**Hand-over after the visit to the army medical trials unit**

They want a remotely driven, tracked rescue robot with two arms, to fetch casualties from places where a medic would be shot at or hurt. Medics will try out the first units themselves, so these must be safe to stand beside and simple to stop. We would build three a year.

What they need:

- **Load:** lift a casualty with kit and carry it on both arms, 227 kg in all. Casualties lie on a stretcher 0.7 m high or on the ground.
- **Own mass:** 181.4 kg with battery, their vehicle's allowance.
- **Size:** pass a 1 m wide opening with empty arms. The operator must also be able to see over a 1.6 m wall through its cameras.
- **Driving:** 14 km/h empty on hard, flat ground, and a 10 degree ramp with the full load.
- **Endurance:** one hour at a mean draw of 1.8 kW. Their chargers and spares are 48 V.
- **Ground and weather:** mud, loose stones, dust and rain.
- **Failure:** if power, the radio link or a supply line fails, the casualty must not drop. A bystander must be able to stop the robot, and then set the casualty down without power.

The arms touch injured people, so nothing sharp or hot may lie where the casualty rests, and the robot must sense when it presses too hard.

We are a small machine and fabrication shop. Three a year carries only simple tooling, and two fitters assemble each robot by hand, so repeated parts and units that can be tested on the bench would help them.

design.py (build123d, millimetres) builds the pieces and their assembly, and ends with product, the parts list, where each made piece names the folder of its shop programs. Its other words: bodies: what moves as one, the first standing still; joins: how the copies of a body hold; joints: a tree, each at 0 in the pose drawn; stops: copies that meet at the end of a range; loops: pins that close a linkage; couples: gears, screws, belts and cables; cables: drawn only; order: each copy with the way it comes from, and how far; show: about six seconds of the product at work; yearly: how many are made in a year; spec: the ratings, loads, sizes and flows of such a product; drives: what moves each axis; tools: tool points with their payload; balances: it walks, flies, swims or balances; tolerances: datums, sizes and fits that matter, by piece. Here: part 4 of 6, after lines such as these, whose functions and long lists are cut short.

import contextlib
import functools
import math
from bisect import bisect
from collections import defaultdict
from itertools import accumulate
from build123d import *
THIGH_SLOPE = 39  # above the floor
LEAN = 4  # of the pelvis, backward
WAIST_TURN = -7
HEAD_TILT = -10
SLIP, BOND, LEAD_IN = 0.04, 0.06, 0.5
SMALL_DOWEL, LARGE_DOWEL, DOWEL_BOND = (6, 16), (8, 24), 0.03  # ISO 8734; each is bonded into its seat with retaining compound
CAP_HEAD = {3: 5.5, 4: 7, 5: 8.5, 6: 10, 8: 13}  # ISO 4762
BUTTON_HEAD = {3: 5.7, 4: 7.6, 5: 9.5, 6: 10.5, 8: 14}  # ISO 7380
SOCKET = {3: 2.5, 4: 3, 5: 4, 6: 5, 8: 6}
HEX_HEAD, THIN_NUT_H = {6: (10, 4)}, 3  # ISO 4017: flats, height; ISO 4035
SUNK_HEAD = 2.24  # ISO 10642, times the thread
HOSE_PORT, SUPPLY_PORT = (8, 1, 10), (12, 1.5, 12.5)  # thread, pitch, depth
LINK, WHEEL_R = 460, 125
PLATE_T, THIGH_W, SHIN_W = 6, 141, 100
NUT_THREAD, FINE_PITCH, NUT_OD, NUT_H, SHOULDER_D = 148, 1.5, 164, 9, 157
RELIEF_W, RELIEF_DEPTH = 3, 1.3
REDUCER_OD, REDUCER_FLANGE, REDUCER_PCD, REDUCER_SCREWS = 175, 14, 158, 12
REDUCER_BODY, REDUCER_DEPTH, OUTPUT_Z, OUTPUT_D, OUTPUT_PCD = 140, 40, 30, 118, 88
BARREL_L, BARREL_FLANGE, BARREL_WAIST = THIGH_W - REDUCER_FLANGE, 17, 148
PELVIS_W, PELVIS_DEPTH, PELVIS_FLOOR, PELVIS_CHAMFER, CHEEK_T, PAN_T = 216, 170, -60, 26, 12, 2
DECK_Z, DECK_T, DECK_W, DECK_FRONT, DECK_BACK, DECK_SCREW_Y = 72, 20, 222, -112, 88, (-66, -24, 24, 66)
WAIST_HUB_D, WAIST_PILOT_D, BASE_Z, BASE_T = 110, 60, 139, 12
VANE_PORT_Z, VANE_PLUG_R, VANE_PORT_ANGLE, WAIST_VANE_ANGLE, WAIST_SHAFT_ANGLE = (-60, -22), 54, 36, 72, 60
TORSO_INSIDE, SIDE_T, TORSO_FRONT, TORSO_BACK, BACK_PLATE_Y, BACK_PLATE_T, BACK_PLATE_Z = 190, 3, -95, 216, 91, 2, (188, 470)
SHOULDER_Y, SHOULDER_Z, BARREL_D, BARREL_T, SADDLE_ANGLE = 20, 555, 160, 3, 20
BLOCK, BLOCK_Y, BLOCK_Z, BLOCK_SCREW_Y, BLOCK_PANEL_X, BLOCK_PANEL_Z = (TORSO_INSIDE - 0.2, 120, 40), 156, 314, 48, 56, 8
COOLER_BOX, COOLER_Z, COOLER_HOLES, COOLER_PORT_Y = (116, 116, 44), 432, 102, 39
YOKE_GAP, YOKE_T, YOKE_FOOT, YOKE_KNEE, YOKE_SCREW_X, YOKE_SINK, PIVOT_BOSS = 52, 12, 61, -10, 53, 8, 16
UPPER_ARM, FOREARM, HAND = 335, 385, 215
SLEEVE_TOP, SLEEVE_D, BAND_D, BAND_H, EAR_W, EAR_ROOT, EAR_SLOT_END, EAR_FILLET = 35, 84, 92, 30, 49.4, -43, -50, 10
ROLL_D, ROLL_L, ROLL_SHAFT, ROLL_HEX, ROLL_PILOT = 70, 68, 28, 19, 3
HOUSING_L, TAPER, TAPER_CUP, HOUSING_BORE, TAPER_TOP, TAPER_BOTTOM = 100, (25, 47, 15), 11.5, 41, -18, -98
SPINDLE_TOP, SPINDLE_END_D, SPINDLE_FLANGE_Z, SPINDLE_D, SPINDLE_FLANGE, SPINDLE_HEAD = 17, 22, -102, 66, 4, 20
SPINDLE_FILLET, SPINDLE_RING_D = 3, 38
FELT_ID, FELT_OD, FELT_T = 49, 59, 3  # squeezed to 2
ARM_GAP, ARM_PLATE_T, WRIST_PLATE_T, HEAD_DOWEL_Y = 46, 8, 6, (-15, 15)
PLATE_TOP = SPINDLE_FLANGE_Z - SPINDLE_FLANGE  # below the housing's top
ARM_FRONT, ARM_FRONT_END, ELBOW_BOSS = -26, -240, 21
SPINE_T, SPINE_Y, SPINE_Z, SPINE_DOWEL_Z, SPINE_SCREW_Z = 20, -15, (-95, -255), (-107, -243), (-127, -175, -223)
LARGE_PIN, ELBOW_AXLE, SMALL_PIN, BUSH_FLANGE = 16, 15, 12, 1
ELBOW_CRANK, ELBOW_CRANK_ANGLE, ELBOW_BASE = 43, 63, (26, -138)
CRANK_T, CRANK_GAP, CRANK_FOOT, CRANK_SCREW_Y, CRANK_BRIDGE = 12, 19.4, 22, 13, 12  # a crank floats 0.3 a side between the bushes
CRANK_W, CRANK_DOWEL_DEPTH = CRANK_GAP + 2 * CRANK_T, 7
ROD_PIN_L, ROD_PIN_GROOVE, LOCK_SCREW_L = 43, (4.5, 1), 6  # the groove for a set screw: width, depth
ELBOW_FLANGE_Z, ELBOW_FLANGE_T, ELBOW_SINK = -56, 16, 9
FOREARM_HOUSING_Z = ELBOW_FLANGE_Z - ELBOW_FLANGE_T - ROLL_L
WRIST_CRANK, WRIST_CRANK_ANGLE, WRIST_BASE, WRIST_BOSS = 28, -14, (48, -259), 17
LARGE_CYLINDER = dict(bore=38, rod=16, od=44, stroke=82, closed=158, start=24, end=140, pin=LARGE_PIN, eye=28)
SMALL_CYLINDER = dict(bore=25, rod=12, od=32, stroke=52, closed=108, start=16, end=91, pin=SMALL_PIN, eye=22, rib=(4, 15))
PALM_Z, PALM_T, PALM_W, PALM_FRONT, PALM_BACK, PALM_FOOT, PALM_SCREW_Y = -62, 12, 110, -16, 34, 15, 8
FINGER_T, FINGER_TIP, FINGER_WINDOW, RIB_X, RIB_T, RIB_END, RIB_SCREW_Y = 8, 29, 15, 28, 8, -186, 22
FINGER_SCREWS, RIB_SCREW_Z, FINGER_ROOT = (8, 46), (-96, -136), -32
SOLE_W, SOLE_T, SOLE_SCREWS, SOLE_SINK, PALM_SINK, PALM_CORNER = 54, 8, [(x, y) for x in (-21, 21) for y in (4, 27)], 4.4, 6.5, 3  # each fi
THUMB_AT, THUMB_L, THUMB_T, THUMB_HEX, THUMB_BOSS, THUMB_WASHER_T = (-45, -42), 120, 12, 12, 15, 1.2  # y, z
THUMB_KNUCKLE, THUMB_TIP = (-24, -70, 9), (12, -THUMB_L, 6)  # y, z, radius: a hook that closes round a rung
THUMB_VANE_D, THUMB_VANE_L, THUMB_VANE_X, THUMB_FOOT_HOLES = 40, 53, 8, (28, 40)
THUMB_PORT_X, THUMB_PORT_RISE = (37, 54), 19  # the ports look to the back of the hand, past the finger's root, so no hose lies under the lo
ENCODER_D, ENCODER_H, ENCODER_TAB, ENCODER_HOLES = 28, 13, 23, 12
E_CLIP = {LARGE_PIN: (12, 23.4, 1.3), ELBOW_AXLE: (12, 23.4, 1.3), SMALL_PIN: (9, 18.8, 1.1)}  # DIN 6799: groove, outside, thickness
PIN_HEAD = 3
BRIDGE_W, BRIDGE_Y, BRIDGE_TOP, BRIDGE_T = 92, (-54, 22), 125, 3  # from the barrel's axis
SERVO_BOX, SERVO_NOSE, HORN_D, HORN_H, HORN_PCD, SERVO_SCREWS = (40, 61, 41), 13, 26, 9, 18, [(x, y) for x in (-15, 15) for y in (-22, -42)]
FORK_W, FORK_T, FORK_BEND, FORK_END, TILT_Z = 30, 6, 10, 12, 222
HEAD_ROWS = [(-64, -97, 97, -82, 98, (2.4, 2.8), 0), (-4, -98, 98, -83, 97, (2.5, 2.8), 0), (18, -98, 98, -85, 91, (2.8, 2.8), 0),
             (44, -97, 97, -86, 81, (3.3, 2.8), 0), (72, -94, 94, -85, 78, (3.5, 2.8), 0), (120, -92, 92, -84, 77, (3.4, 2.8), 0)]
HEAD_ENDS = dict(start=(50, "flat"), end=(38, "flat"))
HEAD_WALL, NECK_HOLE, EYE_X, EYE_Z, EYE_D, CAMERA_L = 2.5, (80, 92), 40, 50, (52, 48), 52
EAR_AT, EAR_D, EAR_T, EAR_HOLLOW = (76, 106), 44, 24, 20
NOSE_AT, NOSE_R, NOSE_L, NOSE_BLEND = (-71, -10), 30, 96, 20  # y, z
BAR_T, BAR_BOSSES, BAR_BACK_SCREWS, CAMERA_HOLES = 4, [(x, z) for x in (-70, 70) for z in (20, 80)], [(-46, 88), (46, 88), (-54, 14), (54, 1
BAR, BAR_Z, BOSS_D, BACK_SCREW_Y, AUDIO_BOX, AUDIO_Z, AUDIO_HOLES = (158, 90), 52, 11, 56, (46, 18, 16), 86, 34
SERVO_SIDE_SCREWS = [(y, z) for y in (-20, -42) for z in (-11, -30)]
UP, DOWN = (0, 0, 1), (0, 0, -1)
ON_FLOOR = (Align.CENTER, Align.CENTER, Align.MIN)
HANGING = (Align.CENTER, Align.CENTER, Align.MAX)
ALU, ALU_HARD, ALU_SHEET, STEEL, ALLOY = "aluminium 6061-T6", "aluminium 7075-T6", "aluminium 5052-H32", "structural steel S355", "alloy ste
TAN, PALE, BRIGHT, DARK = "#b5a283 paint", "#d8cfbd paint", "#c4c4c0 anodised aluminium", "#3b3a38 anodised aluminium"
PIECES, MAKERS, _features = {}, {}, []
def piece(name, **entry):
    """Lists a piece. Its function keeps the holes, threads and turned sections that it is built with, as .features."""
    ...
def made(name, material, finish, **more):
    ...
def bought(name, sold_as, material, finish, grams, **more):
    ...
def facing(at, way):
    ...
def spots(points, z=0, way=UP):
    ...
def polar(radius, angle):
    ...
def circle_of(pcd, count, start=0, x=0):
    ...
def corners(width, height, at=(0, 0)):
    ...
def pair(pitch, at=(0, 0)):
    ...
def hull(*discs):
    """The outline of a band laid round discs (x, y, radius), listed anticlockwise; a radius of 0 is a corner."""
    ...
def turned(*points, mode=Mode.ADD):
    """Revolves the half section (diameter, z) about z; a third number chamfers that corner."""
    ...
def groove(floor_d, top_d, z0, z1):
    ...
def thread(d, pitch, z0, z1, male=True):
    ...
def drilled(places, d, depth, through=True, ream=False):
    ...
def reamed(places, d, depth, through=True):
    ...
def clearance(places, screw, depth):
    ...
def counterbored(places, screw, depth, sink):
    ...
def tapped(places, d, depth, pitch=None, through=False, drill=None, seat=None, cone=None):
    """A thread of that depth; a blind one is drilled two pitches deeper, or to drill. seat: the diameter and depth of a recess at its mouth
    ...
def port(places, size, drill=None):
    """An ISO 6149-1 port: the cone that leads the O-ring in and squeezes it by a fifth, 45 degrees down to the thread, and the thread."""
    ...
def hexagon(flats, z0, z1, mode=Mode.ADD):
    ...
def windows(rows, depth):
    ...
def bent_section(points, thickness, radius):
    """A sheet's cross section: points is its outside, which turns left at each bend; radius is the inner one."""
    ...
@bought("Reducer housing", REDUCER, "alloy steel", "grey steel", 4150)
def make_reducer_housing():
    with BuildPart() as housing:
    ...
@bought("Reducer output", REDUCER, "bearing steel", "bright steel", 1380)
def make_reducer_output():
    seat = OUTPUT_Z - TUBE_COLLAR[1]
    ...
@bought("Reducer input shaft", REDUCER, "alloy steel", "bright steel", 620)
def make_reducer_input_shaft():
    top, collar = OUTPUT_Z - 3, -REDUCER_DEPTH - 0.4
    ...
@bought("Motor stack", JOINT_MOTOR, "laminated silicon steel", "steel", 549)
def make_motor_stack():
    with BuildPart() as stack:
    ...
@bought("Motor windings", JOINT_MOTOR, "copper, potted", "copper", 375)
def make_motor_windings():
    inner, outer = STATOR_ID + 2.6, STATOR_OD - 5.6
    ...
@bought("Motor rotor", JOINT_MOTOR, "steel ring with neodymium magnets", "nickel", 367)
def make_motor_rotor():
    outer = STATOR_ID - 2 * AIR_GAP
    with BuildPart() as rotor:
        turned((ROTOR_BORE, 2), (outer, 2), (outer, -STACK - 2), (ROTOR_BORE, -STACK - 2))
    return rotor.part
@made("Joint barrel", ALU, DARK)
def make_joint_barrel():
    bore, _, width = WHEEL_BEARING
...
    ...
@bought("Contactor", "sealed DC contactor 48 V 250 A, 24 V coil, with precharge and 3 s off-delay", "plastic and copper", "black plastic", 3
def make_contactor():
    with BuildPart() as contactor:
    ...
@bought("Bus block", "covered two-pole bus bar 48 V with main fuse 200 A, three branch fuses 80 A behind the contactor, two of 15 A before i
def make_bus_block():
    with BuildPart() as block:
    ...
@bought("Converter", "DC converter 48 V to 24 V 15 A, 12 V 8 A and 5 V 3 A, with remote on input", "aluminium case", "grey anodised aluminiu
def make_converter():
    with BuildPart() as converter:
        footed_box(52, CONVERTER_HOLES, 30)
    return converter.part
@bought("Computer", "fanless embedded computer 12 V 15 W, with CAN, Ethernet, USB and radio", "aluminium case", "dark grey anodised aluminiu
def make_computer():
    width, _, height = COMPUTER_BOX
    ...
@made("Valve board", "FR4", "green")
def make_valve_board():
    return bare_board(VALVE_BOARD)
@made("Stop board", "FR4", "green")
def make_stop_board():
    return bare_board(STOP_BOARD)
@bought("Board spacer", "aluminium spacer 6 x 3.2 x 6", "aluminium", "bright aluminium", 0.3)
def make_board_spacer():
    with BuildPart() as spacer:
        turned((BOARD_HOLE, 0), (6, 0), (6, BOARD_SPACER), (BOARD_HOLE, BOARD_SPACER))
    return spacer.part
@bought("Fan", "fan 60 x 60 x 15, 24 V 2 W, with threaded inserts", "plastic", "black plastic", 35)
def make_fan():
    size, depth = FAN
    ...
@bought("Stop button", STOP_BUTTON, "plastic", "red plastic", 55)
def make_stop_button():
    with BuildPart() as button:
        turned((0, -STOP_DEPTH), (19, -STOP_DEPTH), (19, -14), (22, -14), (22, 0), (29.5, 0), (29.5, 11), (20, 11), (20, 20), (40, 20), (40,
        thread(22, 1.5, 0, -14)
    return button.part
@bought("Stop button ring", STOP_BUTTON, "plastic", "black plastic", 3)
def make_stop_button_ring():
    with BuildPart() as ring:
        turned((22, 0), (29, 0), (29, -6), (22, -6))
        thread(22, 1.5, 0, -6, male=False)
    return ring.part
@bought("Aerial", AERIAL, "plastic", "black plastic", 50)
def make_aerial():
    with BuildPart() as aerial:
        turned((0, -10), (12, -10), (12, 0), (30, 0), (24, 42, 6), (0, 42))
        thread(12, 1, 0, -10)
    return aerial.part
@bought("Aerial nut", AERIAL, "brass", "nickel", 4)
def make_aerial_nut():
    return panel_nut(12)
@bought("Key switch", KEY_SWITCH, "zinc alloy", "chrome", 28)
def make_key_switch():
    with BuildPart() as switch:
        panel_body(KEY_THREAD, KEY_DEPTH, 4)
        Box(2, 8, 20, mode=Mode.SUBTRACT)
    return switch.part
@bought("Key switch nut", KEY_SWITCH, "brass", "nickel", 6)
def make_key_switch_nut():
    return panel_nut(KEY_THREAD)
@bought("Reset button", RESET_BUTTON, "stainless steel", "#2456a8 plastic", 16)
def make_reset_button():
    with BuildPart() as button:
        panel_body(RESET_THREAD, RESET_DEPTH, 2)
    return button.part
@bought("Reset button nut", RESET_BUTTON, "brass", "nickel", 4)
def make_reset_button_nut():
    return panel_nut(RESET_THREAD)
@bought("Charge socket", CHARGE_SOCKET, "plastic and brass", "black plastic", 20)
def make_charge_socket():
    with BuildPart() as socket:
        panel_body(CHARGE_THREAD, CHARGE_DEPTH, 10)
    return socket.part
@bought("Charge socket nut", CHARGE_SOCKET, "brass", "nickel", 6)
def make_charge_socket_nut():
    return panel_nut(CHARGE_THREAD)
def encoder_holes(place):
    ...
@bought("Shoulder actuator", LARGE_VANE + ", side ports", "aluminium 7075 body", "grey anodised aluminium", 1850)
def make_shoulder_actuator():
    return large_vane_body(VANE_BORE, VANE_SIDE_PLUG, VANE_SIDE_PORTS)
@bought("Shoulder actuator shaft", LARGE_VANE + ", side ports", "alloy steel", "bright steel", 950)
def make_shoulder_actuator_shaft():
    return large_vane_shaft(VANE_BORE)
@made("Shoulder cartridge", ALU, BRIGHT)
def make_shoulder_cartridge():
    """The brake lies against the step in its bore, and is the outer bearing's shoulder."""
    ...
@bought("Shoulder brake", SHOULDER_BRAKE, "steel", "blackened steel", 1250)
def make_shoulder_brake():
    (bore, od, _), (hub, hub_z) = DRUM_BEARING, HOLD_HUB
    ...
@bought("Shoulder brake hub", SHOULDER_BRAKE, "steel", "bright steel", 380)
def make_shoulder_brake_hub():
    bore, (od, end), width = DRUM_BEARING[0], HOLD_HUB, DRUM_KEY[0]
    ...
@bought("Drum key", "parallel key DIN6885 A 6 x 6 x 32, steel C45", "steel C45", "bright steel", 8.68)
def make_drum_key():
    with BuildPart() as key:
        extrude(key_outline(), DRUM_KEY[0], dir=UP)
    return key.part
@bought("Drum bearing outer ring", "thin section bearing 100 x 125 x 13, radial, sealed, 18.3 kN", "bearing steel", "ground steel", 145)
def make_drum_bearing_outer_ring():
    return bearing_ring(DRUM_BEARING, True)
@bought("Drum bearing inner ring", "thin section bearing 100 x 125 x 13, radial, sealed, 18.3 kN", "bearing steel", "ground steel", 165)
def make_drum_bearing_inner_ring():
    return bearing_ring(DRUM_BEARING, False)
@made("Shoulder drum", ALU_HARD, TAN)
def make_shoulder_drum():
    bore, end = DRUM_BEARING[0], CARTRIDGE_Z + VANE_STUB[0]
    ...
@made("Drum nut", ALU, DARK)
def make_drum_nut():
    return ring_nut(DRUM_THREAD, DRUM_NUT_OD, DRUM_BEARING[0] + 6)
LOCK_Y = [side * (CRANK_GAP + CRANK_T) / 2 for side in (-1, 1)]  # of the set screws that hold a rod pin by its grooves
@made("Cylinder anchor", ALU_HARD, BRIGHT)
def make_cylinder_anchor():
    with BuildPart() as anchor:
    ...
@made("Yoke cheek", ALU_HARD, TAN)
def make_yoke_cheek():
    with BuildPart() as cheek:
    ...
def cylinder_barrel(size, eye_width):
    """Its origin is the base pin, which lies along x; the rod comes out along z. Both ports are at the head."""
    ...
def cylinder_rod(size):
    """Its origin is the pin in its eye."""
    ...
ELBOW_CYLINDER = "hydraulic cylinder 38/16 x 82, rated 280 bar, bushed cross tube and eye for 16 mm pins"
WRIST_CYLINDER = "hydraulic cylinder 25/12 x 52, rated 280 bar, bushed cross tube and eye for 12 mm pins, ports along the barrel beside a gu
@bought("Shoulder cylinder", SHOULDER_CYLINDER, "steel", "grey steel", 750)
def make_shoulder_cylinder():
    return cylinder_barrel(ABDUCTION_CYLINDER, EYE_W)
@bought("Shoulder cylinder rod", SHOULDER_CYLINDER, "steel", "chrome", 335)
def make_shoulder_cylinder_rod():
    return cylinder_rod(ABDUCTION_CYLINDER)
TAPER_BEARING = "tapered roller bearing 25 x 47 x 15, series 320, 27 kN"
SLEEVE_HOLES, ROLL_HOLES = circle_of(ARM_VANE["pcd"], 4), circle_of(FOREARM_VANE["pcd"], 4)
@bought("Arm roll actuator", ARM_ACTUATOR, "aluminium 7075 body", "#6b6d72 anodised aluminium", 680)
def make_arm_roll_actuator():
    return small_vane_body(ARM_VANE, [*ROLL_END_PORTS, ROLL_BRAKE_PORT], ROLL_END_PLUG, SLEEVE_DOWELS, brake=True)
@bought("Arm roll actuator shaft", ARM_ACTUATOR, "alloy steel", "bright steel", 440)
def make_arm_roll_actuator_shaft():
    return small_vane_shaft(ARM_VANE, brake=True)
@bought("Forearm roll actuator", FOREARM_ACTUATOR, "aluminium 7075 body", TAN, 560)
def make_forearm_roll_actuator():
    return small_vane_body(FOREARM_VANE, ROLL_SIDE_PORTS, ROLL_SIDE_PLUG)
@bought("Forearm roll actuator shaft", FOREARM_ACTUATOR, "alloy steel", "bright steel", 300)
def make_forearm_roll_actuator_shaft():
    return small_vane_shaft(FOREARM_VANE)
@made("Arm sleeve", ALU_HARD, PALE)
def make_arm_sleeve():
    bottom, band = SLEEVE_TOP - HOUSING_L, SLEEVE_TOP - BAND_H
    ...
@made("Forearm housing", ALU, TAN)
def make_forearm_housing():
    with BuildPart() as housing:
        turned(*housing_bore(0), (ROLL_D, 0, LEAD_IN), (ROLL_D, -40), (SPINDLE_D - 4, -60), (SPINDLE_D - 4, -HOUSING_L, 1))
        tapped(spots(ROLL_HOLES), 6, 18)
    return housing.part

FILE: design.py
@bought("Taper bearing cup", TAPER_BEARING, "bearing steel 100Cr6", "ground steel", 36)
def make_taper_bearing_cup():
    _, od, width = TAPER
    with BuildPart() as cup:
        turned((43, width - TAPER_CUP), (od, width - TAPER_CUP), (od, width, LEAD_IN), (38, width))
    return cup.part


@bought("Taper bearing cone", TAPER_BEARING, "bearing steel 100Cr6", "ground steel", 74)
def make_taper_bearing_cone():
    bore, _, width = TAPER
    with BuildPart() as cone:
        turned((bore, 0, LEAD_IN), (36, 0), (36, 2), (42.8, width - TAPER_CUP), (38.3, width - 1.2), (31, width - 1.2), (31, width), (bore, width))
    return cone.part


@bought("Spindle nut", "self-locking shaft nut KM5, M25 x 1.5", "steel", "blackened steel", 25)
def make_spindle_nut():
    with BuildPart() as nut:
        turned((TAPER[0], 0), (38, 0, 1), (38, 7, LEAD_IN), (TAPER[0], 7))
        thread(TAPER[0], FINE_PITCH, 0, 7, male=False)
        with PolarLocations(19, 4):
            Box(4, 5, 7, align=ON_FLOOR, mode=Mode.SUBTRACT)
    return nut.part


@made("Felt ring", "felt", "grey felt")
def make_felt_ring():
    with BuildPart() as ring:
        Cylinder(FELT_OD / 2, FELT_T, align=ON_FLOOR)
        Hole(FELT_ID / 2)
    return ring.part


HEAD_SCREW_Z = PLATE_TOP - SPINDLE_HEAD / 2


def across_the_arm(points, width):
    """Places (y, z) on both sides of an arm."""
    return [facing((side * width / 2, y, z), (side, 0, 0)) for side in (1, -1) for y, z in points]


def head_dowels(top):
    return [(y, top + HEAD_SCREW_Z) for y in HEAD_DOWEL_Y]


@made("Roll spindle", ALLOY, "blackened steel")
def make_roll_spindle():
    d, bottom, neck = TAPER[0], PLATE_TOP - SPINDLE_HEAD, -ROLL_PILOT - 1
    with BuildPart() as spindle:
        turned((0, bottom), (SPINDLE_D, bottom, LEAD_IN), (SPINDLE_D, SPINDLE_FLANGE_Z, LEAD_IN), (d, SPINDLE_FLANGE_Z), (d, neck, 1.2), (SPINDLE_END_D, neck),
               (SPINDLE_END_D, SPINDLE_TOP, 1), (0, SPINDLE_TOP))
        fillet(spindle.edges().filter_by_position(Axis.Z, SPINDLE_FLANGE_Z - 0.1, SPINDLE_FLANGE_Z + 0.1).filter_by(GeomType.CIRCLE).sort_by(SortBy.RADIUS)[0], SPINDLE_FILLET)
        groove(d - 2 * RELIEF_DEPTH, d, TAPER_TOP - 1, TAPER_TOP - 1 + RELIEF_W)
        thread(d, FINE_PITCH, neck, TAPER_TOP - 1 + RELIEF_W)
        with BuildSketch(Plane.XY.offset(-ROLL_PILOT)):
            Circle(d)
            RegularPolygon(ROLL_HEX / 2, 6, major_radius=False, mode=Mode.SUBTRACT)
        extrude(amount=SPINDLE_TOP + ROLL_PILOT, mode=Mode.SUBTRACT)
        with Locations(*[(k * (ARM_GAP / 2 + 10), 0, PLATE_TOP) for k in (-1, 1)]):
            Box(20, SPINDLE_D, SPINDLE_HEAD, align=HANGING, mode=Mode.SUBTRACT)
        tapped(across_the_arm([(0, HEAD_SCREW_Z)], ARM_GAP), 8, 14)
        reamed([facing((ARM_GAP / 2, y, z), (1, 0, 0)) for y, z in head_dowels(0)], LARGE_DOWEL[0] + DOWEL_BOND, ARM_GAP)
    return spindle.part


@made("Spindle ring", ALLOY, "blackened steel")
def make_spindle_ring():
    """It bridges the spindle's fillet, and gives the lower bearing its shoulder."""
    bore, height = TAPER[0] + 2 * SLIP, TAPER_BOTTOM - SPINDLE_FLANGE_Z
    with BuildPart() as ring:
        turned((bore, 0, SPINDLE_FILLET), (SPINDLE_RING_D, 0), (SPINDLE_RING_D, height, LEAD_IN), (bore, height))
    return ring.part


ELBOW_ENCODER, WRIST_ENCODER = Pos(0, -UPPER_ARM) * Rot(0, 0, 90), Pos(0, -FOREARM) * Rot(0, 0, 80)
ELBOW_ROD, WRIST_ROD = polar(ELBOW_CRANK, ELBOW_CRANK_ANGLE), polar(WRIST_CRANK, WRIST_CRANK_ANGLE)
SPINE_DOWELS, SPINE_SCREWS = [(SPINE_Y, z) for z in SPINE_DOWEL_Z], [(SPINE_Y, z) for z in SPINE_SCREW_Z]


@made("Upper arm plate", ALU_HARD, PALE)
def make_upper_arm_plate():
    top = SLEEVE_TOP + PLATE_TOP
    with BuildPart() as plate:
        extrude(hull((ARM_FRONT, top, 0), (ARM_FRONT, ARM_FRONT_END, 0), (0, -UPPER_ARM, ELBOW_BOSS), (32, -262, 10), (*ELBOW_BASE, 19), (-ARM_FRONT, top, 0)), ARM_PLATE_T)
        windows([(9, -205, 32, 64)], ARM_PLATE_T)
        clearance(spots([(0, SLEEVE_TOP + HEAD_SCREW_Z)], ARM_PLATE_T), 8, ARM_PLATE_T)
        clearance(spots(SPINE_SCREWS, ARM_PLATE_T), 6, ARM_PLATE_T)
        reamed(spots(head_dowels(SLEEVE_TOP) + SPINE_DOWELS, ARM_PLATE_T), LARGE_DOWEL[0], ARM_PLATE_T)
        reamed(spots([ELBOW_BASE], ARM_PLATE_T), LARGE_PIN, ARM_PLATE_T)
        reamed(spots([(0, -UPPER_ARM)], ARM_PLATE_T), ELBOW_AXLE + 2, ARM_PLATE_T)
        tapped(spots(encoder_holes(ELBOW_ENCODER), ARM_PLATE_T), 3, ARM_PLATE_T, through=True)
    return plate.part


@made("Upper arm spine", ALU_HARD, PALE)
def make_upper_arm_spine():
    with BuildPart() as spine:
        with Locations((0, SPINE_Y, SPINE_Z[0])):
            Box(ARM_GAP, SPINE_T, SPINE_Z[0] - SPINE_Z[1], align=HANGING)
        tapped(across_the_arm(SPINE_SCREWS, ARM_GAP), 6, 14)
        reamed([facing((ARM_GAP / 2, y, z), (1, 0, 0)) for y, z in SPINE_DOWELS], LARGE_DOWEL[0] + DOWEL_BOND, ARM_GAP)
    return spine.part


@bought("Elbow cylinder", ELBOW_CYLINDER, "steel", "grey steel", 770)
def make_elbow_cylinder():
    return cylinder_barrel(LARGE_CYLINDER, ARM_GAP - 1)


@bought("Elbow cylinder rod", ELBOW_CYLINDER, "steel", "chrome", 320)
def make_elbow_cylinder_rod():
    return cylinder_rod(LARGE_CYLINDER)


ELBOW_HUB, WRIST_HUB = 20, 15


def crank(foot, foot_z, hub, axle, rod_at, pin, screw, screw_y):
    """A clevis in one piece, whose two bores are reamed through both cheeks at once; two dowels place its foot."""
    under = lambda zs: [facing((k * screw_y, foot_z, z), (0, -1, 0)) for z in zs for k in (-1, 1)]
    with BuildPart() as clevis:
        extrude(Pos(0, 0, -CRANK_W / 2) * hull((-foot, foot_z, 0), (foot, foot_z, 0), (*rod_at, pin - 1), (0, 0, hub)), CRANK_W, dir=UP)
        extrude(Plane.YZ * hull((foot_z + CRANK_BRIDGE + CRANK_GAP / 2, 0, CRANK_GAP / 2), (-2 * foot_z, 0, CRANK_GAP / 2)), -foot_z, both=True, mode=Mode.SUBTRACT)
        reamed(spots([(0, 0)], CRANK_W / 2), axle, CRANK_W)
        reamed(spots([rod_at], CRANK_W / 2), pin, CRANK_W)
        tapped(under(LOCK_Y), screw, 2.5 * screw)
        reamed(under([0]), SMALL_DOWEL[0], CRANK_DOWEL_DEPTH + 1, through=False)
        tapped(crank_set_screws(hub), 4, hub - axle / 2 + 2, through=True)
        tapped(crank_locks(rod_at, pin), 4, pin / 2 + 1, through=True)
    return clevis.part


def crank_locks(rod_at, pin):
    x, y = polar(pin - 1, math.degrees(math.atan2(rod_at[1], rod_at[0])) + 20)
    return [facing((rod_at[0] + x, rod_at[1] + y, z), (x, y, 0)) for z in LOCK_Y]


def crank_set_screws(hub):
    x, y = polar(hub, 165)
    return [facing((x, y, z), (x, y, 0)) for z in LOCK_Y]


@made("Elbow crank", ALU_HARD, TAN)
def make_elbow_crank():
    return crank(CRANK_FOOT, ELBOW_FLANGE_Z, ELBOW_HUB, ELBOW_AXLE, ELBOW_ROD, LARGE_PIN, 8, CRANK_SCREW_Y)


ELBOW_FLANGE_HOLES = corners(CRANK_GAP + CRANK_T, 2 * CRANK_SCREW_Y)


@made("Elbow flange", ALU_HARD, TAN)
def make_elbow_flange():
    with BuildPart() as flange:
        turned((0, 0), (ROLL_D, 0, LEAD_IN), (ROLL_D, -ELBOW_FLANGE_T, LEAD_IN), (0, -ELBOW_FLANGE_T))
        counterbored(spots(ELBOW_FLANGE_HOLES, -ELBOW_FLANGE_T, DOWN), 8, ELBOW_FLANGE_T, ELBOW_SINK)
        clearance(spots(ROLL_HOLES), 6, ELBOW_FLANGE_T)
        reamed(spots(pair(2 * CRANK_SCREW_Y), -ELBOW_FLANGE_T, DOWN), SMALL_DOWEL[0] + DOWEL_BOND, ELBOW_FLANGE_T)
    return flange.part


@made("Wrist plate", ALU_HARD, TAN)
def make_wrist_plate():
    top = FOREARM_HOUSING_Z + PLATE_TOP
    with BuildPart() as plate:
        extrude(hull((ARM_FRONT, top, 0), (ARM_FRONT, top - 2 * SPINDLE_HEAD, 0), (0, -FOREARM, WRIST_BOSS), (*WRIST_BASE, top - WRIST_BASE[1])), WRIST_PLATE_T)
        windows([(6, -308, 26, 44)], WRIST_PLATE_T)
        clearance(spots([(0, FOREARM_HOUSING_Z + HEAD_SCREW_Z)], WRIST_PLATE_T), 8, WRIST_PLATE_T)
        reamed(spots(head_dowels(FOREARM_HOUSING_Z), WRIST_PLATE_T), LARGE_DOWEL[0], WRIST_PLATE_T)
        reamed(spots([WRIST_BASE], WRIST_PLATE_T), SMALL_PIN, WRIST_PLATE_T)
        reamed(spots([(0, -FOREARM)], WRIST_PLATE_T), SMALL_PIN + 2, WRIST_PLATE_T)
        tapped(spots(encoder_holes(WRIST_ENCODER), WRIST_PLATE_T), 3, WRIST_PLATE_T, through=True)
    return plate.part


@bought("Wrist cylinder", WRIST_CYLINDER, "steel", PALE, 375)
def make_wrist_cylinder():
    return cylinder_barrel(SMALL_CYLINDER, ARM_GAP - 1)


@bought("Wrist cylinder rod", WRIST_CYLINDER, "steel", "chrome", 120)
def make_wrist_cylinder_rod():
    return cylinder_rod(SMALL_CYLINDER)


PIVOT_GRIP, ELBOW_GRIP, WRIST_GRIP = YOKE_GAP + 2 * YOKE_T, ARM_GAP + 2 * ARM_PLATE_T, ARM_GAP + 2 * WRIST_PLATE_T
PIN_FLOAT = 0.15


def headed_pin(d, grip):
    groove_d, _, clip = E_CLIP[d]
    seat = -grip - 2 * PIN_FLOAT
    with BuildPart() as pin:
        turned((0, PIN_HEAD), (d + 5, PIN_HEAD, LEAD_IN), (d + 5, 0), (d - SLIP, 0), (d - SLIP, seat - 5, 1), (0, seat - 5))
        groove(groove_d, d - SLIP, seat, seat - clip - 0.05)
    return pin.part


def rod_pin(d):
    """A slip fit in the lugs and in the cylinder's eye; it swings inside a fork, so set screws hold it instead of a head."""
    width, depth = ROD_PIN_GROOVE
    with BuildPart() as pin:
        turned((0, 0), (d - SLIP, 0, 0.8), (d - SLIP, -ROD_PIN_L, 0.8), (0, -ROD_PIN_L))
        for y in LOCK_Y:
            groove(d - 2 * depth, d - SLIP, y - (ROD_PIN_L + width) / 2, y - (ROD_PIN_L - width) / 2)
    return pin.part


@made("Pivot pin", ALLOY, "blackened steel")
def make_pivot_pin():
    return headed_pin(LARGE_PIN, PIVOT_GRIP)


@made("Sleeve pin", ALLOY, "blackened steel")
def make_sleeve_pin():
    return headed_pin(LARGE_PIN, EAR_W)


@made("Elbow pin", ALLOY, "blackened steel")
def make_elbow_pin():
    return headed_pin(LARGE_PIN, ELBOW_GRIP)


@made("Elbow axle", ALLOY, "blackened steel")
def make_elbow_axle():
    return headed_pin(ELBOW_AXLE, ELBOW_GRIP)


@made("Wrist pin", ALLOY, "blackened steel")
def make_wrist_pin():
    return headed_pin(SMALL_PIN, WRIST_GRIP)


@made("Large rod pin", ALLOY, "blackened steel")
def make_large_rod_pin():
    return rod_pin(LARGE_PIN)


@made("Small rod pin", ALLOY, "blackened steel")
def make_small_rod_pin():
    return rod_pin(SMALL_PIN)


def flanged_bush(bore, length):
    with BuildPart() as bush:
        turned((bore, BUSH_FLANGE), (bore + 8, BUSH_FLANGE), (bore + 8, 0), (bore + 2, 0), (bore + 2, BUSH_FLANGE - length), (bore, BUSH_FLANGE - length))
    return bush.part


@bought("Pivot bush", "flanged composite bush 16 x 18 x 12, flange 24", "steel-backed bronze and PTFE", "bronze", 6)
def make_pivot_bush():
    return flanged_bush(LARGE_PIN, 12)


@bought("Elbow bush", "flanged composite bush 15 x 17 x 9, flange 23", "steel-backed bronze and PTFE", "bronze", 5)
def make_elbow_bush():
    return flanged_bush(ELBOW_AXLE, 9)


@bought("Wrist bush", "flanged composite bush 12 x 14 x 7, flange 20", "steel-backed bronze and PTFE", "bronze", 3)
def make_wrist_bush():
    return flanged_bush(SMALL_PIN, 7)


def dowel(d, length):
    """It stands on the end that goes in first."""
    lead = 0.2 * d
    with BuildPart() as pin:
        with Locations((0, 0, lead)):
            Cylinder(d / 2, length - lead, align=ON_FLOOR)
        fillet(pin.edges().sort_by(Axis.Z)[-1], 0.08 * d)
        Cone(d / 2 - lead * math.tan(math.radians(15)), d / 2, lead, align=ON_FLOOR)
    return pin.part


@bought("Small dowel", "hardened dowel pin 6 m6 x 16, steel, ISO 8734", "hardened steel, 60 HRC", "ground steel", 3.55)
def make_small_dowel():
    return dowel(*SMALL_DOWEL)


@bought("Large dowel", "hardened dowel pin 8 m6 x 24, steel, ISO 8734", "hardened steel, 60 HRC", "ground steel", 9.47)
def make_large_dowel():
    return dowel(*LARGE_DOWEL)


def e_clip(pin):
    groove_d, outside, thickness = E_CLIP[pin]
    with BuildPart() as clip:
        with BuildSketch():
            Circle(outside / 2)
            Circle(groove_d / 2, mode=Mode.SUBTRACT)
            Rectangle(outside, 0.85 * groove_d, align=(Align.MIN, Align.CENTER), mode=Mode.SUBTRACT)
        extrude(amount=thickness)
    return clip.part


@piece("Large clip", bought="DIN6799 12")
def make_large_clip():
    return e_clip(LARGE_PIN)


@piece("Small clip", bought="DIN6799 9")
def make_small_clip():
    return e_clip(SMALL_PIN)


PIN_ENCODER = "on-axis magnetic encoder 28 mm, absolute 14 bit, 5 V, with magnet"


@bought("Pin encoder", PIN_ENCODER, "potted aluminium case", "black anodised aluminium", 18)
def make_pin_encoder():
    with BuildPart() as encoder:
        extrude(hull((0, 0, ENCODER_D / 2), (ENCODER_TAB, -ENCODER_HOLES / 2, 4), (ENCODER_TAB, ENCODER_HOLES / 2, 4)), 3)
        turned((0, 0), (ENCODER_D, 0), (ENCODER_D, ENCODER_H, 1.5), (0, ENCODER_H))
        Cylinder(ENCODER_D / 2 - 2.5, PIN_HEAD + 3, align=ON_FLOOR, mode=Mode.SUBTRACT)
        clearance(spots(encoder_holes(Pos()), 3), 3, 3)
    return encoder.part


@bought("Encoder magnet", PIN_ENCODER, "neodymium", "nickel", 0.4)
def make_encoder_magnet():
    with BuildPart() as magnet:
        Cylinder(3, 2, align=ON_FLOOR)
    return magnet.part


# ======================================== Hand ========================================

PALM_HOLES, RIB_HOLES = corners(CRANK_GAP + CRANK_T, 2 * PALM_SCREW_Y), [(k * RIB_X, RIB_SCREW_Y) for k in (-1, 1)]
SOLE_Z = PALM_Z - PALM_T - SOLE_T
THUMB_VANE = "hydraulic single-vane actuator 28 x 22, 100 deg, rated 280 bar, 25 N m at 210 bar, foot mounted, ports in the foot, with potentiometer"
THUMB_FOOT = PALM_FRONT - FINGER_T - THUMB_AT[0]
THUMB_PORTS, THUMB_PLUG = [facing((THUMB_FOOT, THUMB_PORT_RISE, x), (1, 0, 0)) for x in THUMB_PORT_X], facing((THUMB_FOOT - 6, 0, THUMB_VANE_X + THUMB_VANE_L), UP)


@made("Wrist crank", ALU_HARD, TAN)
def make_wrist_crank():
    return crank(PALM_FOOT, PALM_Z, WRIST_HUB, SMALL_PIN, WRIST_ROD, SMALL_PIN, 6, PALM_SCREW_Y)


def palm_outline(width):
    return hull((-width / 2, PALM_FRONT, 0), (width / 2, PALM_FRONT, 0), *((k * (width / 2 - PALM_CORNER), PALM_BACK - PALM_CORNER, PALM_CORNER) for k in (1, -1)))


@made("Palm", ALU_HARD, TAN)
def make_palm():
    with BuildPart() as palm:
        extrude(palm_outline(PALM_W), PALM_T)
        counterbored(spots(PALM_HOLES, 0, DOWN), 6, PALM_T, PALM_SINK)
        reamed(spots(pair(2 * PALM_SCREW_Y), PALM_T), SMALL_DOWEL[0] + DOWEL_BOND, PALM_T)
        clearance(spots(RIB_HOLES, PALM_T), 5, PALM_T)
        tapped(spots([(rib + x, y) for rib, _ in RIB_HOLES for x, y in SOLE_SCREWS], 0, DOWN), 4, 8)
        tapped([facing((k * x, PALM_FRONT, PALM_T / 2), (0, -1, 0)) for k in (-1, 1) for x in FINGER_SCREWS], 5, 13)
    return palm.part


@made("Finger sole", ALU_HARD, "#bfae94 paint")
def make_finger_sole():
    with BuildPart() as sole:
        extrude(palm_outline(SOLE_W), SOLE_T)
        counterbored(spots(SOLE_SCREWS, 0, DOWN), 4, SOLE_T, SOLE_SINK)
        clearance(spots([(0, RIB_SCREW_Y)], SOLE_T), 5, SOLE_T)
    return sole.part


@made("Finger", ALU_HARD, "#bfae94 paint")
def make_finger():
    base, split = PALM_Z - PALM_T, 0.5
    with BuildPart() as finger:
        with BuildSketch() as outline:
            Polygon((split, FINGER_ROOT), (split, base - 12), (FINGER_WINDOW, base - 24), (FINGER_WINDOW + 2, -160), (split, -192), (split, -HAND), (FINGER_TIP, -HAND), (PALM_W / 2, base - 20),
                    (PALM_W / 2, base + PALM_T), (PALM_W / 2 - 8, FINGER_ROOT), align=None)
            fillet(outline.vertices(), 3)
        extrude(amount=FINGER_T)
        clearance(spots([(x, base + PALM_T / 2) for x in FINGER_SCREWS], FINGER_T), 5, FINGER_T)
        clearance(spots([(RIB_X, z) for z in RIB_SCREW_Z] + [(x, THUMB_AT[1]) for x in THUMB_FOOT_HOLES], FINGER_T), 4, FINGER_T)
    return finger.part


@made("Finger rib", ALU_HARD, "#bfae94 paint")
def make_finger_rib():
    with BuildPart() as rib:
        extrude(hull((PALM_FRONT, SOLE_Z, 0), (PALM_FRONT, RIB_END, 0), (PALM_FRONT + 4, RIB_END, 0), (PALM_BACK - 2, SOLE_Z - 6, 0), (PALM_BACK - 2, SOLE_Z, 0)), RIB_T)
        tapped([facing((PALM_FRONT, z, RIB_T / 2), (-1, 0, 0)) for z in RIB_SCREW_Z], 4, 10)
        tapped([facing((RIB_SCREW_Y, SOLE_Z, RIB_T / 2), (0, 1, 0))], 5, 12)
    return rib.part


@bought("Thumb actuator", THUMB_VANE, "aluminium 7075 body", "#6b6d72 anodised aluminium", 170)
def make_thumb_actuator():
    end = THUMB_VANE_X + THUMB_VANE_L
    with BuildPart() as body:
        extrude(Pos(0, 0, THUMB_VANE_X) * hull((0, 0, THUMB_VANE_D / 2), (THUMB_FOOT, -11, 0), (THUMB_FOOT, THUMB_PORT_RISE + 7, 0), (6, THUMB_PORT_RISE + 4, 3)), THUMB_VANE_L, dir=UP)
        Cylinder(8.1, end - 14, align=ON_FLOOR, mode=Mode.SUBTRACT)
        port(THUMB_PORTS, HOSE_PORT)
        tapped([facing((THUMB_FOOT, 0, z), (1, 0, 0)) for z in THUMB_FOOT_HOLES], 4, 10)
    return body.part


@bought("Thumb actuator shaft", THUMB_VANE, "alloy steel", "bright steel", 50)
def make_thumb_actuator_shaft():
    with BuildPart() as shaft:
        turned((0, THUMB_T / 2), (16, THUMB_T / 2), (16, THUMB_VANE_X + THUMB_VANE_L - 14.2), (0, THUMB_VANE_X + THUMB_VANE_L - 14.2))
        hexagon(THUMB_HEX, 0.5 - THUMB_T / 2, THUMB_T / 2)
        tapped([facing((0, 0, 0.5 - THUMB_T / 2), DOWN)], 5, 12)
    return shaft.part


@made("Thumb", ALU_HARD, "#bfae94 paint")
def make_thumb():
    with BuildPart() as thumb:
        with BuildSketch():
            add(hull((0, 0, THUMB_BOSS), THUMB_KNUCKLE))
            add(hull(THUMB_KNUCKLE, THUMB_TIP))
        extrude(amount=THUMB_T)
        hexagon(THUMB_HEX + 0.1, 0, THUMB_T, Mode.SUBTRACT)
    return thumb.part


@bought("Thumb washer", "large washer ISO 7093 M5", "steel", "zinc steel", 1.5)
def make_thumb_washer():
    with BuildPart() as washer:
        turned((5.3, 0), (15, 0), (15, THUMB_WASHER_T), (5.3, THUMB_WASHER_T))
    return washer.part


# ======================================== Neck and head ========================================

PAN_SERVO, TILT_SERVO = "smart servo 40 x 61 x 41, 24 V 1 A, 6 N m, with flange horn", "smart servo 40 x 61 x 41, 24 V 1 A, 6 N m, with flange horn and idler"
HORN_HOLES = circle_of(HORN_PCD, 4, 45)
FORK_Z, FORK_GAP = BRIDGE_TOP - BRIDGE_T + HORN_H, SERVO_BOX[2] + 2 * HORN_H
BAR_Y = -SERVO_BOX[0] / 2
BAR_SERVO_HOLES = [(z + SERVO_BOX[2] / 2, -y) for y, z in SERVO_SIDE_SCREWS]
EYES = [(EYE_X, EYE_Z), (-EYE_X, EYE_Z)]
AUDIO_SCREWS = [(k * AUDIO_HOLES / 2, AUDIO_Z) for k in (-1, 1)]
FACE = Plane(origin=(0, 0, 0), x_dir=(0, 0, 1), z_dir=(0, -1, 0))


def servo_case():
    width, length, height = SERVO_BOX
    with BuildPart() as case:
        with Locations((0, SERVO_NOSE - length / 2)):
            Box(width, length, height, align=HANGING)
        chamfer(case.edges().filter_by(Axis.Z), 2)
        Hole(5.1)
        tapped(spots(SERVO_SCREWS), 3, 7)
        tapped([facing((width / 2, y, z), (1, 0, 0)) for y, z in SERVO_SIDE_SCREWS], 3, 6)
    return case.part


def servo_output(idler):
    height = SERVO_BOX[2]
    lower = [(10, -height - 0.3), (HORN_D, -height - 0.3), (HORN_D, -height - HORN_H), (0, -height - HORN_H)] if idler else [(10, -height), (0, -height)]
    with BuildPart() as output:
        turned((0, HORN_H), (HORN_D, HORN_H), (HORN_D, 0.3), (10, 0.3), *lower)
        tapped(spots(HORN_HOLES, HORN_H) + spots(HORN_HOLES, -height - HORN_H, DOWN) * idler, 3, 6.5)
    return output.part


@bought("Pan servo", PAN_SERVO, "plastic and aluminium", "black plastic", 115)
def make_pan_servo():
    return servo_case()


@bought("Pan servo horn", PAN_SERVO, "aluminium", "bright aluminium", 20)
def make_pan_servo_horn():
    return servo_output(False)


@bought("Tilt servo", TILT_SERVO, "plastic and aluminium", "black plastic", 115)
def make_tilt_servo():
    return servo_case()


@bought("Tilt servo horn", TILT_SERVO, "aluminium", "bright aluminium", 30)
def make_tilt_servo_horn():
    return servo_output(True)


def fork_screws():
    return [facing((k * (FORK_GAP / 2 + FORK_T), y, TILT_Z - FORK_Z + z), (k, 0, 0)) for k in (-1, 1) for y, z in HORN_HOLES]


@made("Neck fork", ALU_SHEET, PALE)
def make_neck_fork():
    half, top = FORK_GAP / 2 + FORK_T, TILT_Z - FORK_Z + FORK_END
    with BuildPart() as fork:
        extrude(Plane.XZ * bent_section([(-half, top), (-half, 0), (half, 0), (half, top)], FORK_T, FORK_BEND), FORK_W / 2, both=True)
        clearance(spots(HORN_HOLES, FORK_T) + fork_screws(), 3, FORK_T)
    return fork.part


@made("Camera bar", ALU, DARK)
def make_camera_bar():
    with BuildPart() as bar:
        with BuildSketch(), Locations((0, BAR_Z)):
            RectangleRounded(*BAR, 12)
        extrude(amount=BAR_T)
        clearance(spots(BAR_SERVO_HOLES + AUDIO_SCREWS, BAR_T), 3, BAR_T)
        clearance(spots(BAR_BOSSES + [hole for eye in EYES for hole in pair(CAMERA_HOLES, eye)], BAR_T), 4, BAR_T)
        drilled(spots(EYES + [(0, AUDIO_Z)], BAR_T), 12, BAR_T)
        tapped(spots(BAR_BACK_SCREWS, BAR_T), 4, BAR_T, through=True)
    return bar.part


LENS_D, LENS_DEPTH = 20, 3
NIGHT_CAMERA, DAY_CAMERA = "night camera 52 mm with a ring of infrared lamps, 12 V 3 W, USB", "colour camera 48 mm, 5 V 1 W, USB"


def camera(d, lamps=0):
    with BuildPart() as case:
        turned((0, 0), (d - 1, 0), (d - 1, CAMERA_L, 1), (d - 8, CAMERA_L), (d - 8, CAMERA_L - 2), (LENS_D, CAMERA_L - 2), (LENS_D, CAMERA_L - 2 - LENS_DEPTH), (0, CAMERA_L - 2 - LENS_DEPTH))
        if lamps:
            with Locations((0, 0, CAMERA_L - 2)), PolarLocations(16.5, lamps):
                Cylinder(2.4, 1.6, align=ON_FLOOR)
        tapped(spots(pair(CAMERA_HOLES), 0, DOWN), 4, 9)
    return case.part


def lens():
    with BuildPart() as glass:
        turned((0, 0), (LENS_D, 0), (LENS_D, LENS_DEPTH), (LENS_D / 2, LENS_DEPTH + 1.5), (0, LENS_DEPTH + 2))
    return glass.part


@bought("Night camera", NIGHT_CAMERA, "aluminium case", "#2a2238 plastic", 120)
def make_night_camera():
    return camera(EYE_D[0], 14)


@bought("Night camera lens", NIGHT_CAMERA, "glass", "#17151f plastic", 4)
def make_night_camera_lens():
    return lens()


@bought("Day camera", DAY_CAMERA, "aluminium case", "black plastic", 110)
def make_day_camera():
    return camera(EYE_D[1])


@bought("Day camera lens", DAY_CAMERA, "glass", "#56657d plastic", 4)
def make_day_camera_lens():
    return lens()


@bought("Audio unit", "speaker 2 W with two microphones, 5 V, USB", "plastic", "black plastic", 25)
def make_audio_unit():
    with BuildPart() as unit:
        Box(*AUDIO_BOX, align=ON_FLOOR)
        tapped(spots([(x, 0) for x, _ in AUDIO_SCREWS], 0, DOWN), 3, 7)
    return unit.part


def loft_section(x, y0, y1, z0, z1, n, mid, slope, side):
    """The outline across X at x: y0 to y1 wide at height mid, z0 to z1 high. n: 2 an ellipse, 3 full, 6 nearly square; (above, below) if they differ. Both halves lean in from mid by slope, the draft."""
    y, half, edges = (y0 + y1) / 2, (y1 - y0) / 2, []
    for high, power in zip((z1 - mid, z0 - mid), n if isinstance(n, tuple) else (n, n)):
        if abs(high) < 1e-6:
            edges.append(Edge.make_line((x, y1, mid), (x, y0, mid)))
            continue
        lean = min(slope * abs(high), 0.6 * half)
        turns = [k * math.pi / 400 for k in range(401)]
        rise = [abs(math.sin(t)) ** (2 / power) if 0 < k < 400 else 0 for k, t in enumerate(turns)]
        fine = [Vector(x, y + (half - lean * r) * math.copysign(abs(math.cos(t)) ** (2 / power), math.cos(t)), mid + high * r) for t, r in zip(turns, rise)]
        run = [0, *accumulate((b - a).length for a, b in zip(fine, fine[1:]))]
        spots = [(bisect(run, s := run[-1] * k / 12) - 1, s) for k in range(1, 12)]
        points = [fine[0], *(fine[i] + (fine[i + 1] - fine[i]) * ((s - run[i]) / (run[i + 1] - run[i])) for i, s in spots), fine[-1]]
        ways = [Vector(0, -lean, way * high).normalized() * (run[-1] / 12) for way in (1, -1)]
        edges.append(Edge.make_spline(points, ways, parameters=list(range(13)), scale=False))
    return Wire([edges[side < 0], Edge.make_line((x, y0, mid), (x, y1, mid))] if side else edges)

def rounded(s, depth, how):
    """Rows that close the end s over depth: a "dome", a barrel about "y" or "z" (which narrows at its tip, for draft), or "flat" with an edge of that radius."""
    x, y0, y1, z0, z1, n, mid = s
    y, out = (y0 + y1) / 2, []
    for f in (0.12, 0.2, 0.3, 0.4, 0.5, 0.6, 0.7, 0.8, 0.87, 0.93, 0.97, 0.99, 1):
        fy, fz = {"dome": (f, f), "y": (1, f), "z": (f, 1 - (1 - f) ** 4 * 1.3), "flat": (1, 1)}[how]
        edge = abs(depth) * (1 - f) * (how == "flat")
        out.append((x + depth * (1 - math.sqrt(1 - f * f)), y + (y0 - y) * fy + edge, y + (y1 - y) * fy - edge, mid + (z0 - mid) * fz + edge, mid + (z1 - mid) * fz - edge, n, mid))
    return out


def even(rows):
    """Rows at even steps, on curves that pass through the given ones and never overshoot them: a loft through uneven sections bulges."""
    flat = [(*r[:5], *(r[5] if isinstance(r[5], tuple) else (r[5], r[5])), r[6]) for r in rows]
    steps = [math.hypot(b[0] - a[0], max(abs(v - u) for u, v in zip(a[1:5], b[1:5]))) for a, b in zip(flat, flat[1:])]
    rates = [[(v - u) / h for u, v in zip(a, b)] for a, b, h in zip(flat, flat[1:], steps)]
    slopes = [rates[0], *([2 * p * q / (p + q) if p * q > 0 else 0 for p, q in zip(a, b)] for a, b in zip(rates, rates[1:])), rates[-1]]
    out, count = [], 32
    for i in range(count):
        s, k = i * sum(steps) / (count - 1), 0
        while k < len(steps) - 1 and s > steps[k]:
            s, k = s - steps[k], k + 1
        t, h = s / steps[k], steps[k]
        r = [(1 + 2 * t) * (1 - t) ** 2 * a + t * (1 - t) ** 2 * h * p + t * t * (3 - 2 * t) * b + t * t * (t - 1) * h * q for a, b, p, q in zip(flat[k], flat[k + 1], slopes[k], slopes[k + 1])]
        out.append((*r[:5], (r[5], r[6]), r[7]))
    return out


def laid(rows, wall, start, end, past):
    rows = [(*r[:5], r[5] if len(r) > 5 else 2.5, r[6] if len(r) > 6 else (r[3] + r[4]) / 2) for r in rows]
    if wall:
        slope = lambda k, i: (rows[min(k + 1, len(rows) - 1)][i] - rows[max(k - 1, 0)][i]) / (rows[min(k + 1, len(rows) - 1)][0] - rows[max(k - 1, 0)][0])
        rows = [(r[0], *(r[i] + wall * math.hypot(1, slope(k, i)) * (1 if i % 2 else -1) for i in range(1, 5)), *r[5:]) for k, r in enumerate(rows)]
    for way, how in ((1, start), (-1, end)):
        first, rest = (rows[0], rows[1:]) if way > 0 else (rows[-1], rows[-2::-1])
        first = (first[0] + way * (wall if how else -past * bool(wall)), *first[1:])
        rows = ((rounded(first, way * max(how[0] - wall, 1), how[1]) if how else [first]) + rest)[::way]
    return even(rows)


def body(rows, wall=0.0, start=None, end=None, side=0, past=1.0, draft=0, at=Plane.XY):
    """A smooth solid along X through rows (x, y0, y1, z0, z1, n, mid); n and mid may be left off; mid = z0 (a flat bottom) is for solid bodies with square or dome ends only.
    start, end: (depth, "dome", "y", "z" or "flat") closes that end inside the first or last x, round or with an edge radius, and the next row lies further in than depth; None cuts it square and leaves it open.
    With wall: the room inside, which runs past an open end. side: 1 or -1 gives only what lies above or below mid; a room then reaches 1 past it, so that a half shell is the one less the other. at: where X, Y and Z lie."""
    rows = [(*r[:6], r[6] - side * bool(wall)) for r in laid(rows, wall, start, end, past)]
    near = [(rows[max(k - 1, 0)], rows[min(k + 1, len(rows) - 1)]) for k in range(len(rows))]
    steep = [min(math.hypot(1, max(abs(b[1] - a[1]), abs(b[2] - a[2])) / (b[0] - a[0])), 4) for a, b in near]
    return Solid.make_loft([at * loft_section(*r, math.tan(math.radians(draft)) * s, side) for r, s in zip(rows, steep)])


def head_form(wall=0.0, side=0):
    return body(HEAD_ROWS, wall, side=side, at=FACE, **HEAD_ENDS)


def neck_opening():
    with BuildSketch(Plane.XY.offset(HEAD_ROWS[0][0] - 5)) as opening:
        RectangleRounded(*NECK_HOLE, 12)
    return opening.sketch


def toward(points, y, way):
    return [facing((x, y, z), (0, way, 0)) for x, z in points]


@made("Head face", "resin", "#d5c3a4 paint")
def make_head_face():
    with BuildPart(mode=Mode.PRIVATE) as bosses:
        with Locations(toward(BAR_BOSSES, BAR_Y - BAR_T, -1)):
            Cylinder(BOSS_D / 2, 80, align=ON_FLOOR)
        add(head_form(HEAD_WALL / 2, 1), mode=Mode.INTERSECT)
    with BuildPart(mode=Mode.PRIVATE) as ear:
        with Locations(facing((0, -2, 0), (0, -1, 0))):
            Cylinder(EAR_D / 2, EAR_T, align=ON_FLOOR)
        fillet(ear.edges().filter_by(GeomType.CIRCLE), EAR_T / 3)
        with Locations((0, -EAR_T - 6, 0)):
            Sphere(EAR_HOLLOW / 2, mode=Mode.SUBTRACT)
    with BuildPart() as face:
        add(head_form(side=1))
        with BuildSketch(Plane.YZ), Locations(NOSE_AT):
            Ellipse(NOSE_R, NOSE_L / 2)
            Rectangle(NOSE_R, NOSE_L, align=(Align.MAX, Align.CENTER), mode=Mode.SUBTRACT)
        revolve(axis=Axis((0, *NOSE_AT), UP))
        fillet(face.edges(Select.NEW), NOSE_BLEND)
        with Locations(*[(k * EAR_AT[0], 0, EAR_AT[1]) for k in (-1, 1)]):
            add(ear.part)
        add(head_form(HEAD_WALL, 1), mode=Mode.SUBTRACT)
        add(bosses.part)
        extrude(neck_opening(), 20, mode=Mode.SUBTRACT)
        for eye, d in zip(EYES, EYE_D):
            drilled(toward([eye], -100, -1), d, 50)
        drilled(toward(BAR_BOSSES, BAR_Y - BAR_T, 1), 5.1, 10)  # for bonded inserts
    return face.part


@made("Head back", "resin", "#d5c3a4 paint")
def make_head_back():
    with BuildPart(mode=Mode.PRIVATE) as pillars:
        with Locations(toward(BAR_BACK_SCREWS, BAR_Y, 1)):
            Cylinder(BOSS_D / 2 + 1, 120, align=ON_FLOOR)
        add(head_form(HEAD_WALL / 2), mode=Mode.INTERSECT)
    with BuildPart() as back:
        add(head_form(side=-1))
        add(head_form(HEAD_WALL, -1), mode=Mode.SUBTRACT)
        add(pillars.part)
        extrude(neck_opening(), 20, mode=Mode.SUBTRACT)
        counterbored(toward(BAR_BACK_SCREWS, 100, 1), 4, 100 - BAR_Y, 100 - BACK_SCREW_Y)
    return back.part


@piece("Insert", bought="INSERT M4x8")
def make_insert():
    with BuildPart() as insert:
        turned((4, 0), (5, 0), (5, -8), (4, -8))
    return insert.part


# ======================================== Screws ========================================

SCREW_KINDS = {"Cap": "ISO4762", "Button": "ISO7380", "Sunk": "ISO10642", "Set": "ISO4026", "Hexagon": "ISO4017"}


def make_screw(kind, d, length):
    """Its origin is the face that bears on the work; the shank points to -z."""
    head, top = {"Cap": ([(d, 0), (CAP_HEAD[d], 0), (CAP_HEAD[d], d, 0.1 * d)], d),
                 "Button": ([(d, 0), (BUTTON_HEAD[d], 0), (BUTTON_HEAD[d], 0.08 * d), (0.9 * BUTTON_HEAD[d], 0.22 * d), (0.76 * d, 0.55 * d)], 0.55 * d),
                 "Sunk": ([(d, (1 - SUNK_HEAD) * d / 2), (SUNK_HEAD * d, 0)], 0),
                 "Set": ([(d, 0)], 0), "Hexagon": ([(d, 0)], 0)}[kind]
    with BuildPart() as screw:
        turned((0, -length), (d, -length, 0.1 * d), *head, (0, top))
        if kind == "Hexagon":
            hexagon(HEX_HEAD[d][0], 0, HEX_HEAD[d][1])
        else:
            hexagon(SOCKET[d] if kind == "Cap" else 0.6 * d, top - 0.35 * d, top, Mode.SUBTRACT)
    return screw.part


# ======================================== Putting it together ========================================

COPIES, BODIES, ORDER = defaultdict(list), defaultdict(list, pelvis=[]), []
JOINS, JOINTS, STOPS, LOOPS, COUPLES, DRIVES, TOOLS = [], [], [], [], [], [], []
FRAMES, RINGS, TUBES, _benches = {}, {}, {}, [[]]
X, Y, FLIP, REACH = (1, 0, 0), (0, 1, 0), Rot(180, 0, 0), 1500
SIDES = {"left": 1, "right": -1}


def numbers(vector):
    return [round(v, 6) + 0.0 for v in vector]


def point(place, at=(0, 0, 0)):
    return numbers((place * Pos(at)).position)


def heading(place, way=UP):
    return numbers(((place * Pos(way)).position - place.position).normalized())


def frame(origin, x, z):
    return Plane(origin=origin, x_dir=x, z_dir=z).location


def side_view(x):
    """A plate that stands fore and aft: its own x is y, its own y is z."""
    return frame((x, 0, 0), Y, X)


def front_view(y):
    return frame((0, y, 0), X, (0, -1, 0))


def copy_of(name, place, body):
    COPIES[name].append(place)
    BODIES[body].append(f"{name}-{len(COPIES[name])}")
    return BODIES[body][-1]

def copies(name):
    return [place * MAKERS[name]() for place in COPIES[name]]


def step(names, way=None, travel=REACH, **how):
    _benches[-1].append({"put": list(names), **(how or ({"from": way, "travel": travel} if _benches[-1] else {}))})


def put(name, place, body, way=UP, travel=REACH, join=None, **how):
    """Places one copy, which comes from that way in its own frame."""
    copy = copy_of(name, place, body)
    step([copy], heading(place, way), travel, **how)
    if join:
        JOINS.append([copy, *join])
    return copy


def put_all(name, places, body, travel=REACH):
    """Copies that come along their own axes: one step for each direction."""
    ways = defaultdict(list)
    for place in places:
        ways[tuple(heading(place))].append(copy_of(name, place, body))
    for way, names in ways.items():
        step(names, list(way), travel)
    return [name for names in ways.values() for name in names]


def put_unit(parts, way=None, travel=REACH):
    """The parts (name, place, body) of one bought unit."""
    names = [copy_of(*part) for part in parts]
    step(names, way, travel)
    return names


def screw_piece(kind, d, length):
    name = f"{kind} screw M{d}x{length}"
    if name not in PIECES:
        piece(name, bought=f"{SCREW_KINDS[kind]} M{d}x{length}")(lambda: make_screw(kind, d, length))
    return name


def screws(kind, d, length, on, places, body, travel=None):
    return put_all(screw_piece(kind, d, length), [on * place for place in places], body, travel or length + 5)


def dowels(name, on, places, body, seat):
    """Each is pushed in until its end lies at its place, and is bonded to its seat."""
    _, length = SMALL_DOWEL if name == "Small dowel" else LARGE_DOWEL
    JOINS.extend([pin, seat, "glue"] for pin in put_all(name, [on * place * Pos(0, 0, -length) for place in places], body, length + 5))


@contextlib.contextmanager
def bench(name, way=None, travel=REACH, **how):
    """What is put inside is built aside, and then comes from that way as a whole."""
    _benches.append([])
    yield
    ORDER.append({"group": name, "steps": _benches.pop()})
    step([f"@{name}"], way, travel, **how)


def hinge(name, on, moves, place, axis=UP, limits=None, now=0):
    JOINTS.append({"name": name, "type": "hinge", "on": on, "moves": moves, "at": point(place), "axis": heading(place, axis), **({"range": [end - now for end in limits]} if limits else {})})


def drive(joint, by, rated, peak, speed, **more):
    DRIVES.append({"joint": joint, "by": list(by), "rated": rated, "peak": peak, "speed": speed, **more})



KNEE_Y, HIP_RISE = polar(LINK, THIGH_SLOPE)
HIP_NOW, KNEE_NOW = 90 - THIGH_SLOPE + LEAN, THIGH_SLOPE - 180
THIGH_X = PELVIS_W / 2 + OUTPUT_Z - REDUCER_FLANGE
SHIN_X = THIGH_X + BARREL_L + OUTPUT_Z + PLATE_T
PELVIS = Pos(0, 0, WHEEL_R + HIP_RISE) * Rot(-LEAN, 0, 0)
TORSO = PELVIS * Rot(0, 0, WAIST_TURN)
NECK = TORSO * Pos(0, SHOULDER_Y, SHOULDER_Z)
HEAD = NECK * Pos(0, 0, TILT_Z) * Rot(HEAD_TILT, 0, 0)
PACK = TORSO * frame((0, TORSO_BACK, BASE_Z), (-1, 0, 0), Y)
PUMP_BLOCK = TORSO * Pos(0, BLOCK_Y, BLOCK_Z)
COOLER = TORSO * frame((-TORSO_INSIDE / 2 - SIDE_T, BLOCK_Y, COOLER_Z), (0, -1, 0), (-1, 0, 0))
DECK = PELVIS * Pos(0, 0, DECK_Z)
WAIST_VANE, WAIST_SHAFT = DECK * Rot(0, 0, WAIST_VANE_ANGLE), TORSO * Pos(0, 0, DECK_Z) * Rot(0, 0, WAIST_SHAFT_ANGLE)
FRAMES.update({"pelvis": PELVIS, "torso": TORSO, "head": HEAD})
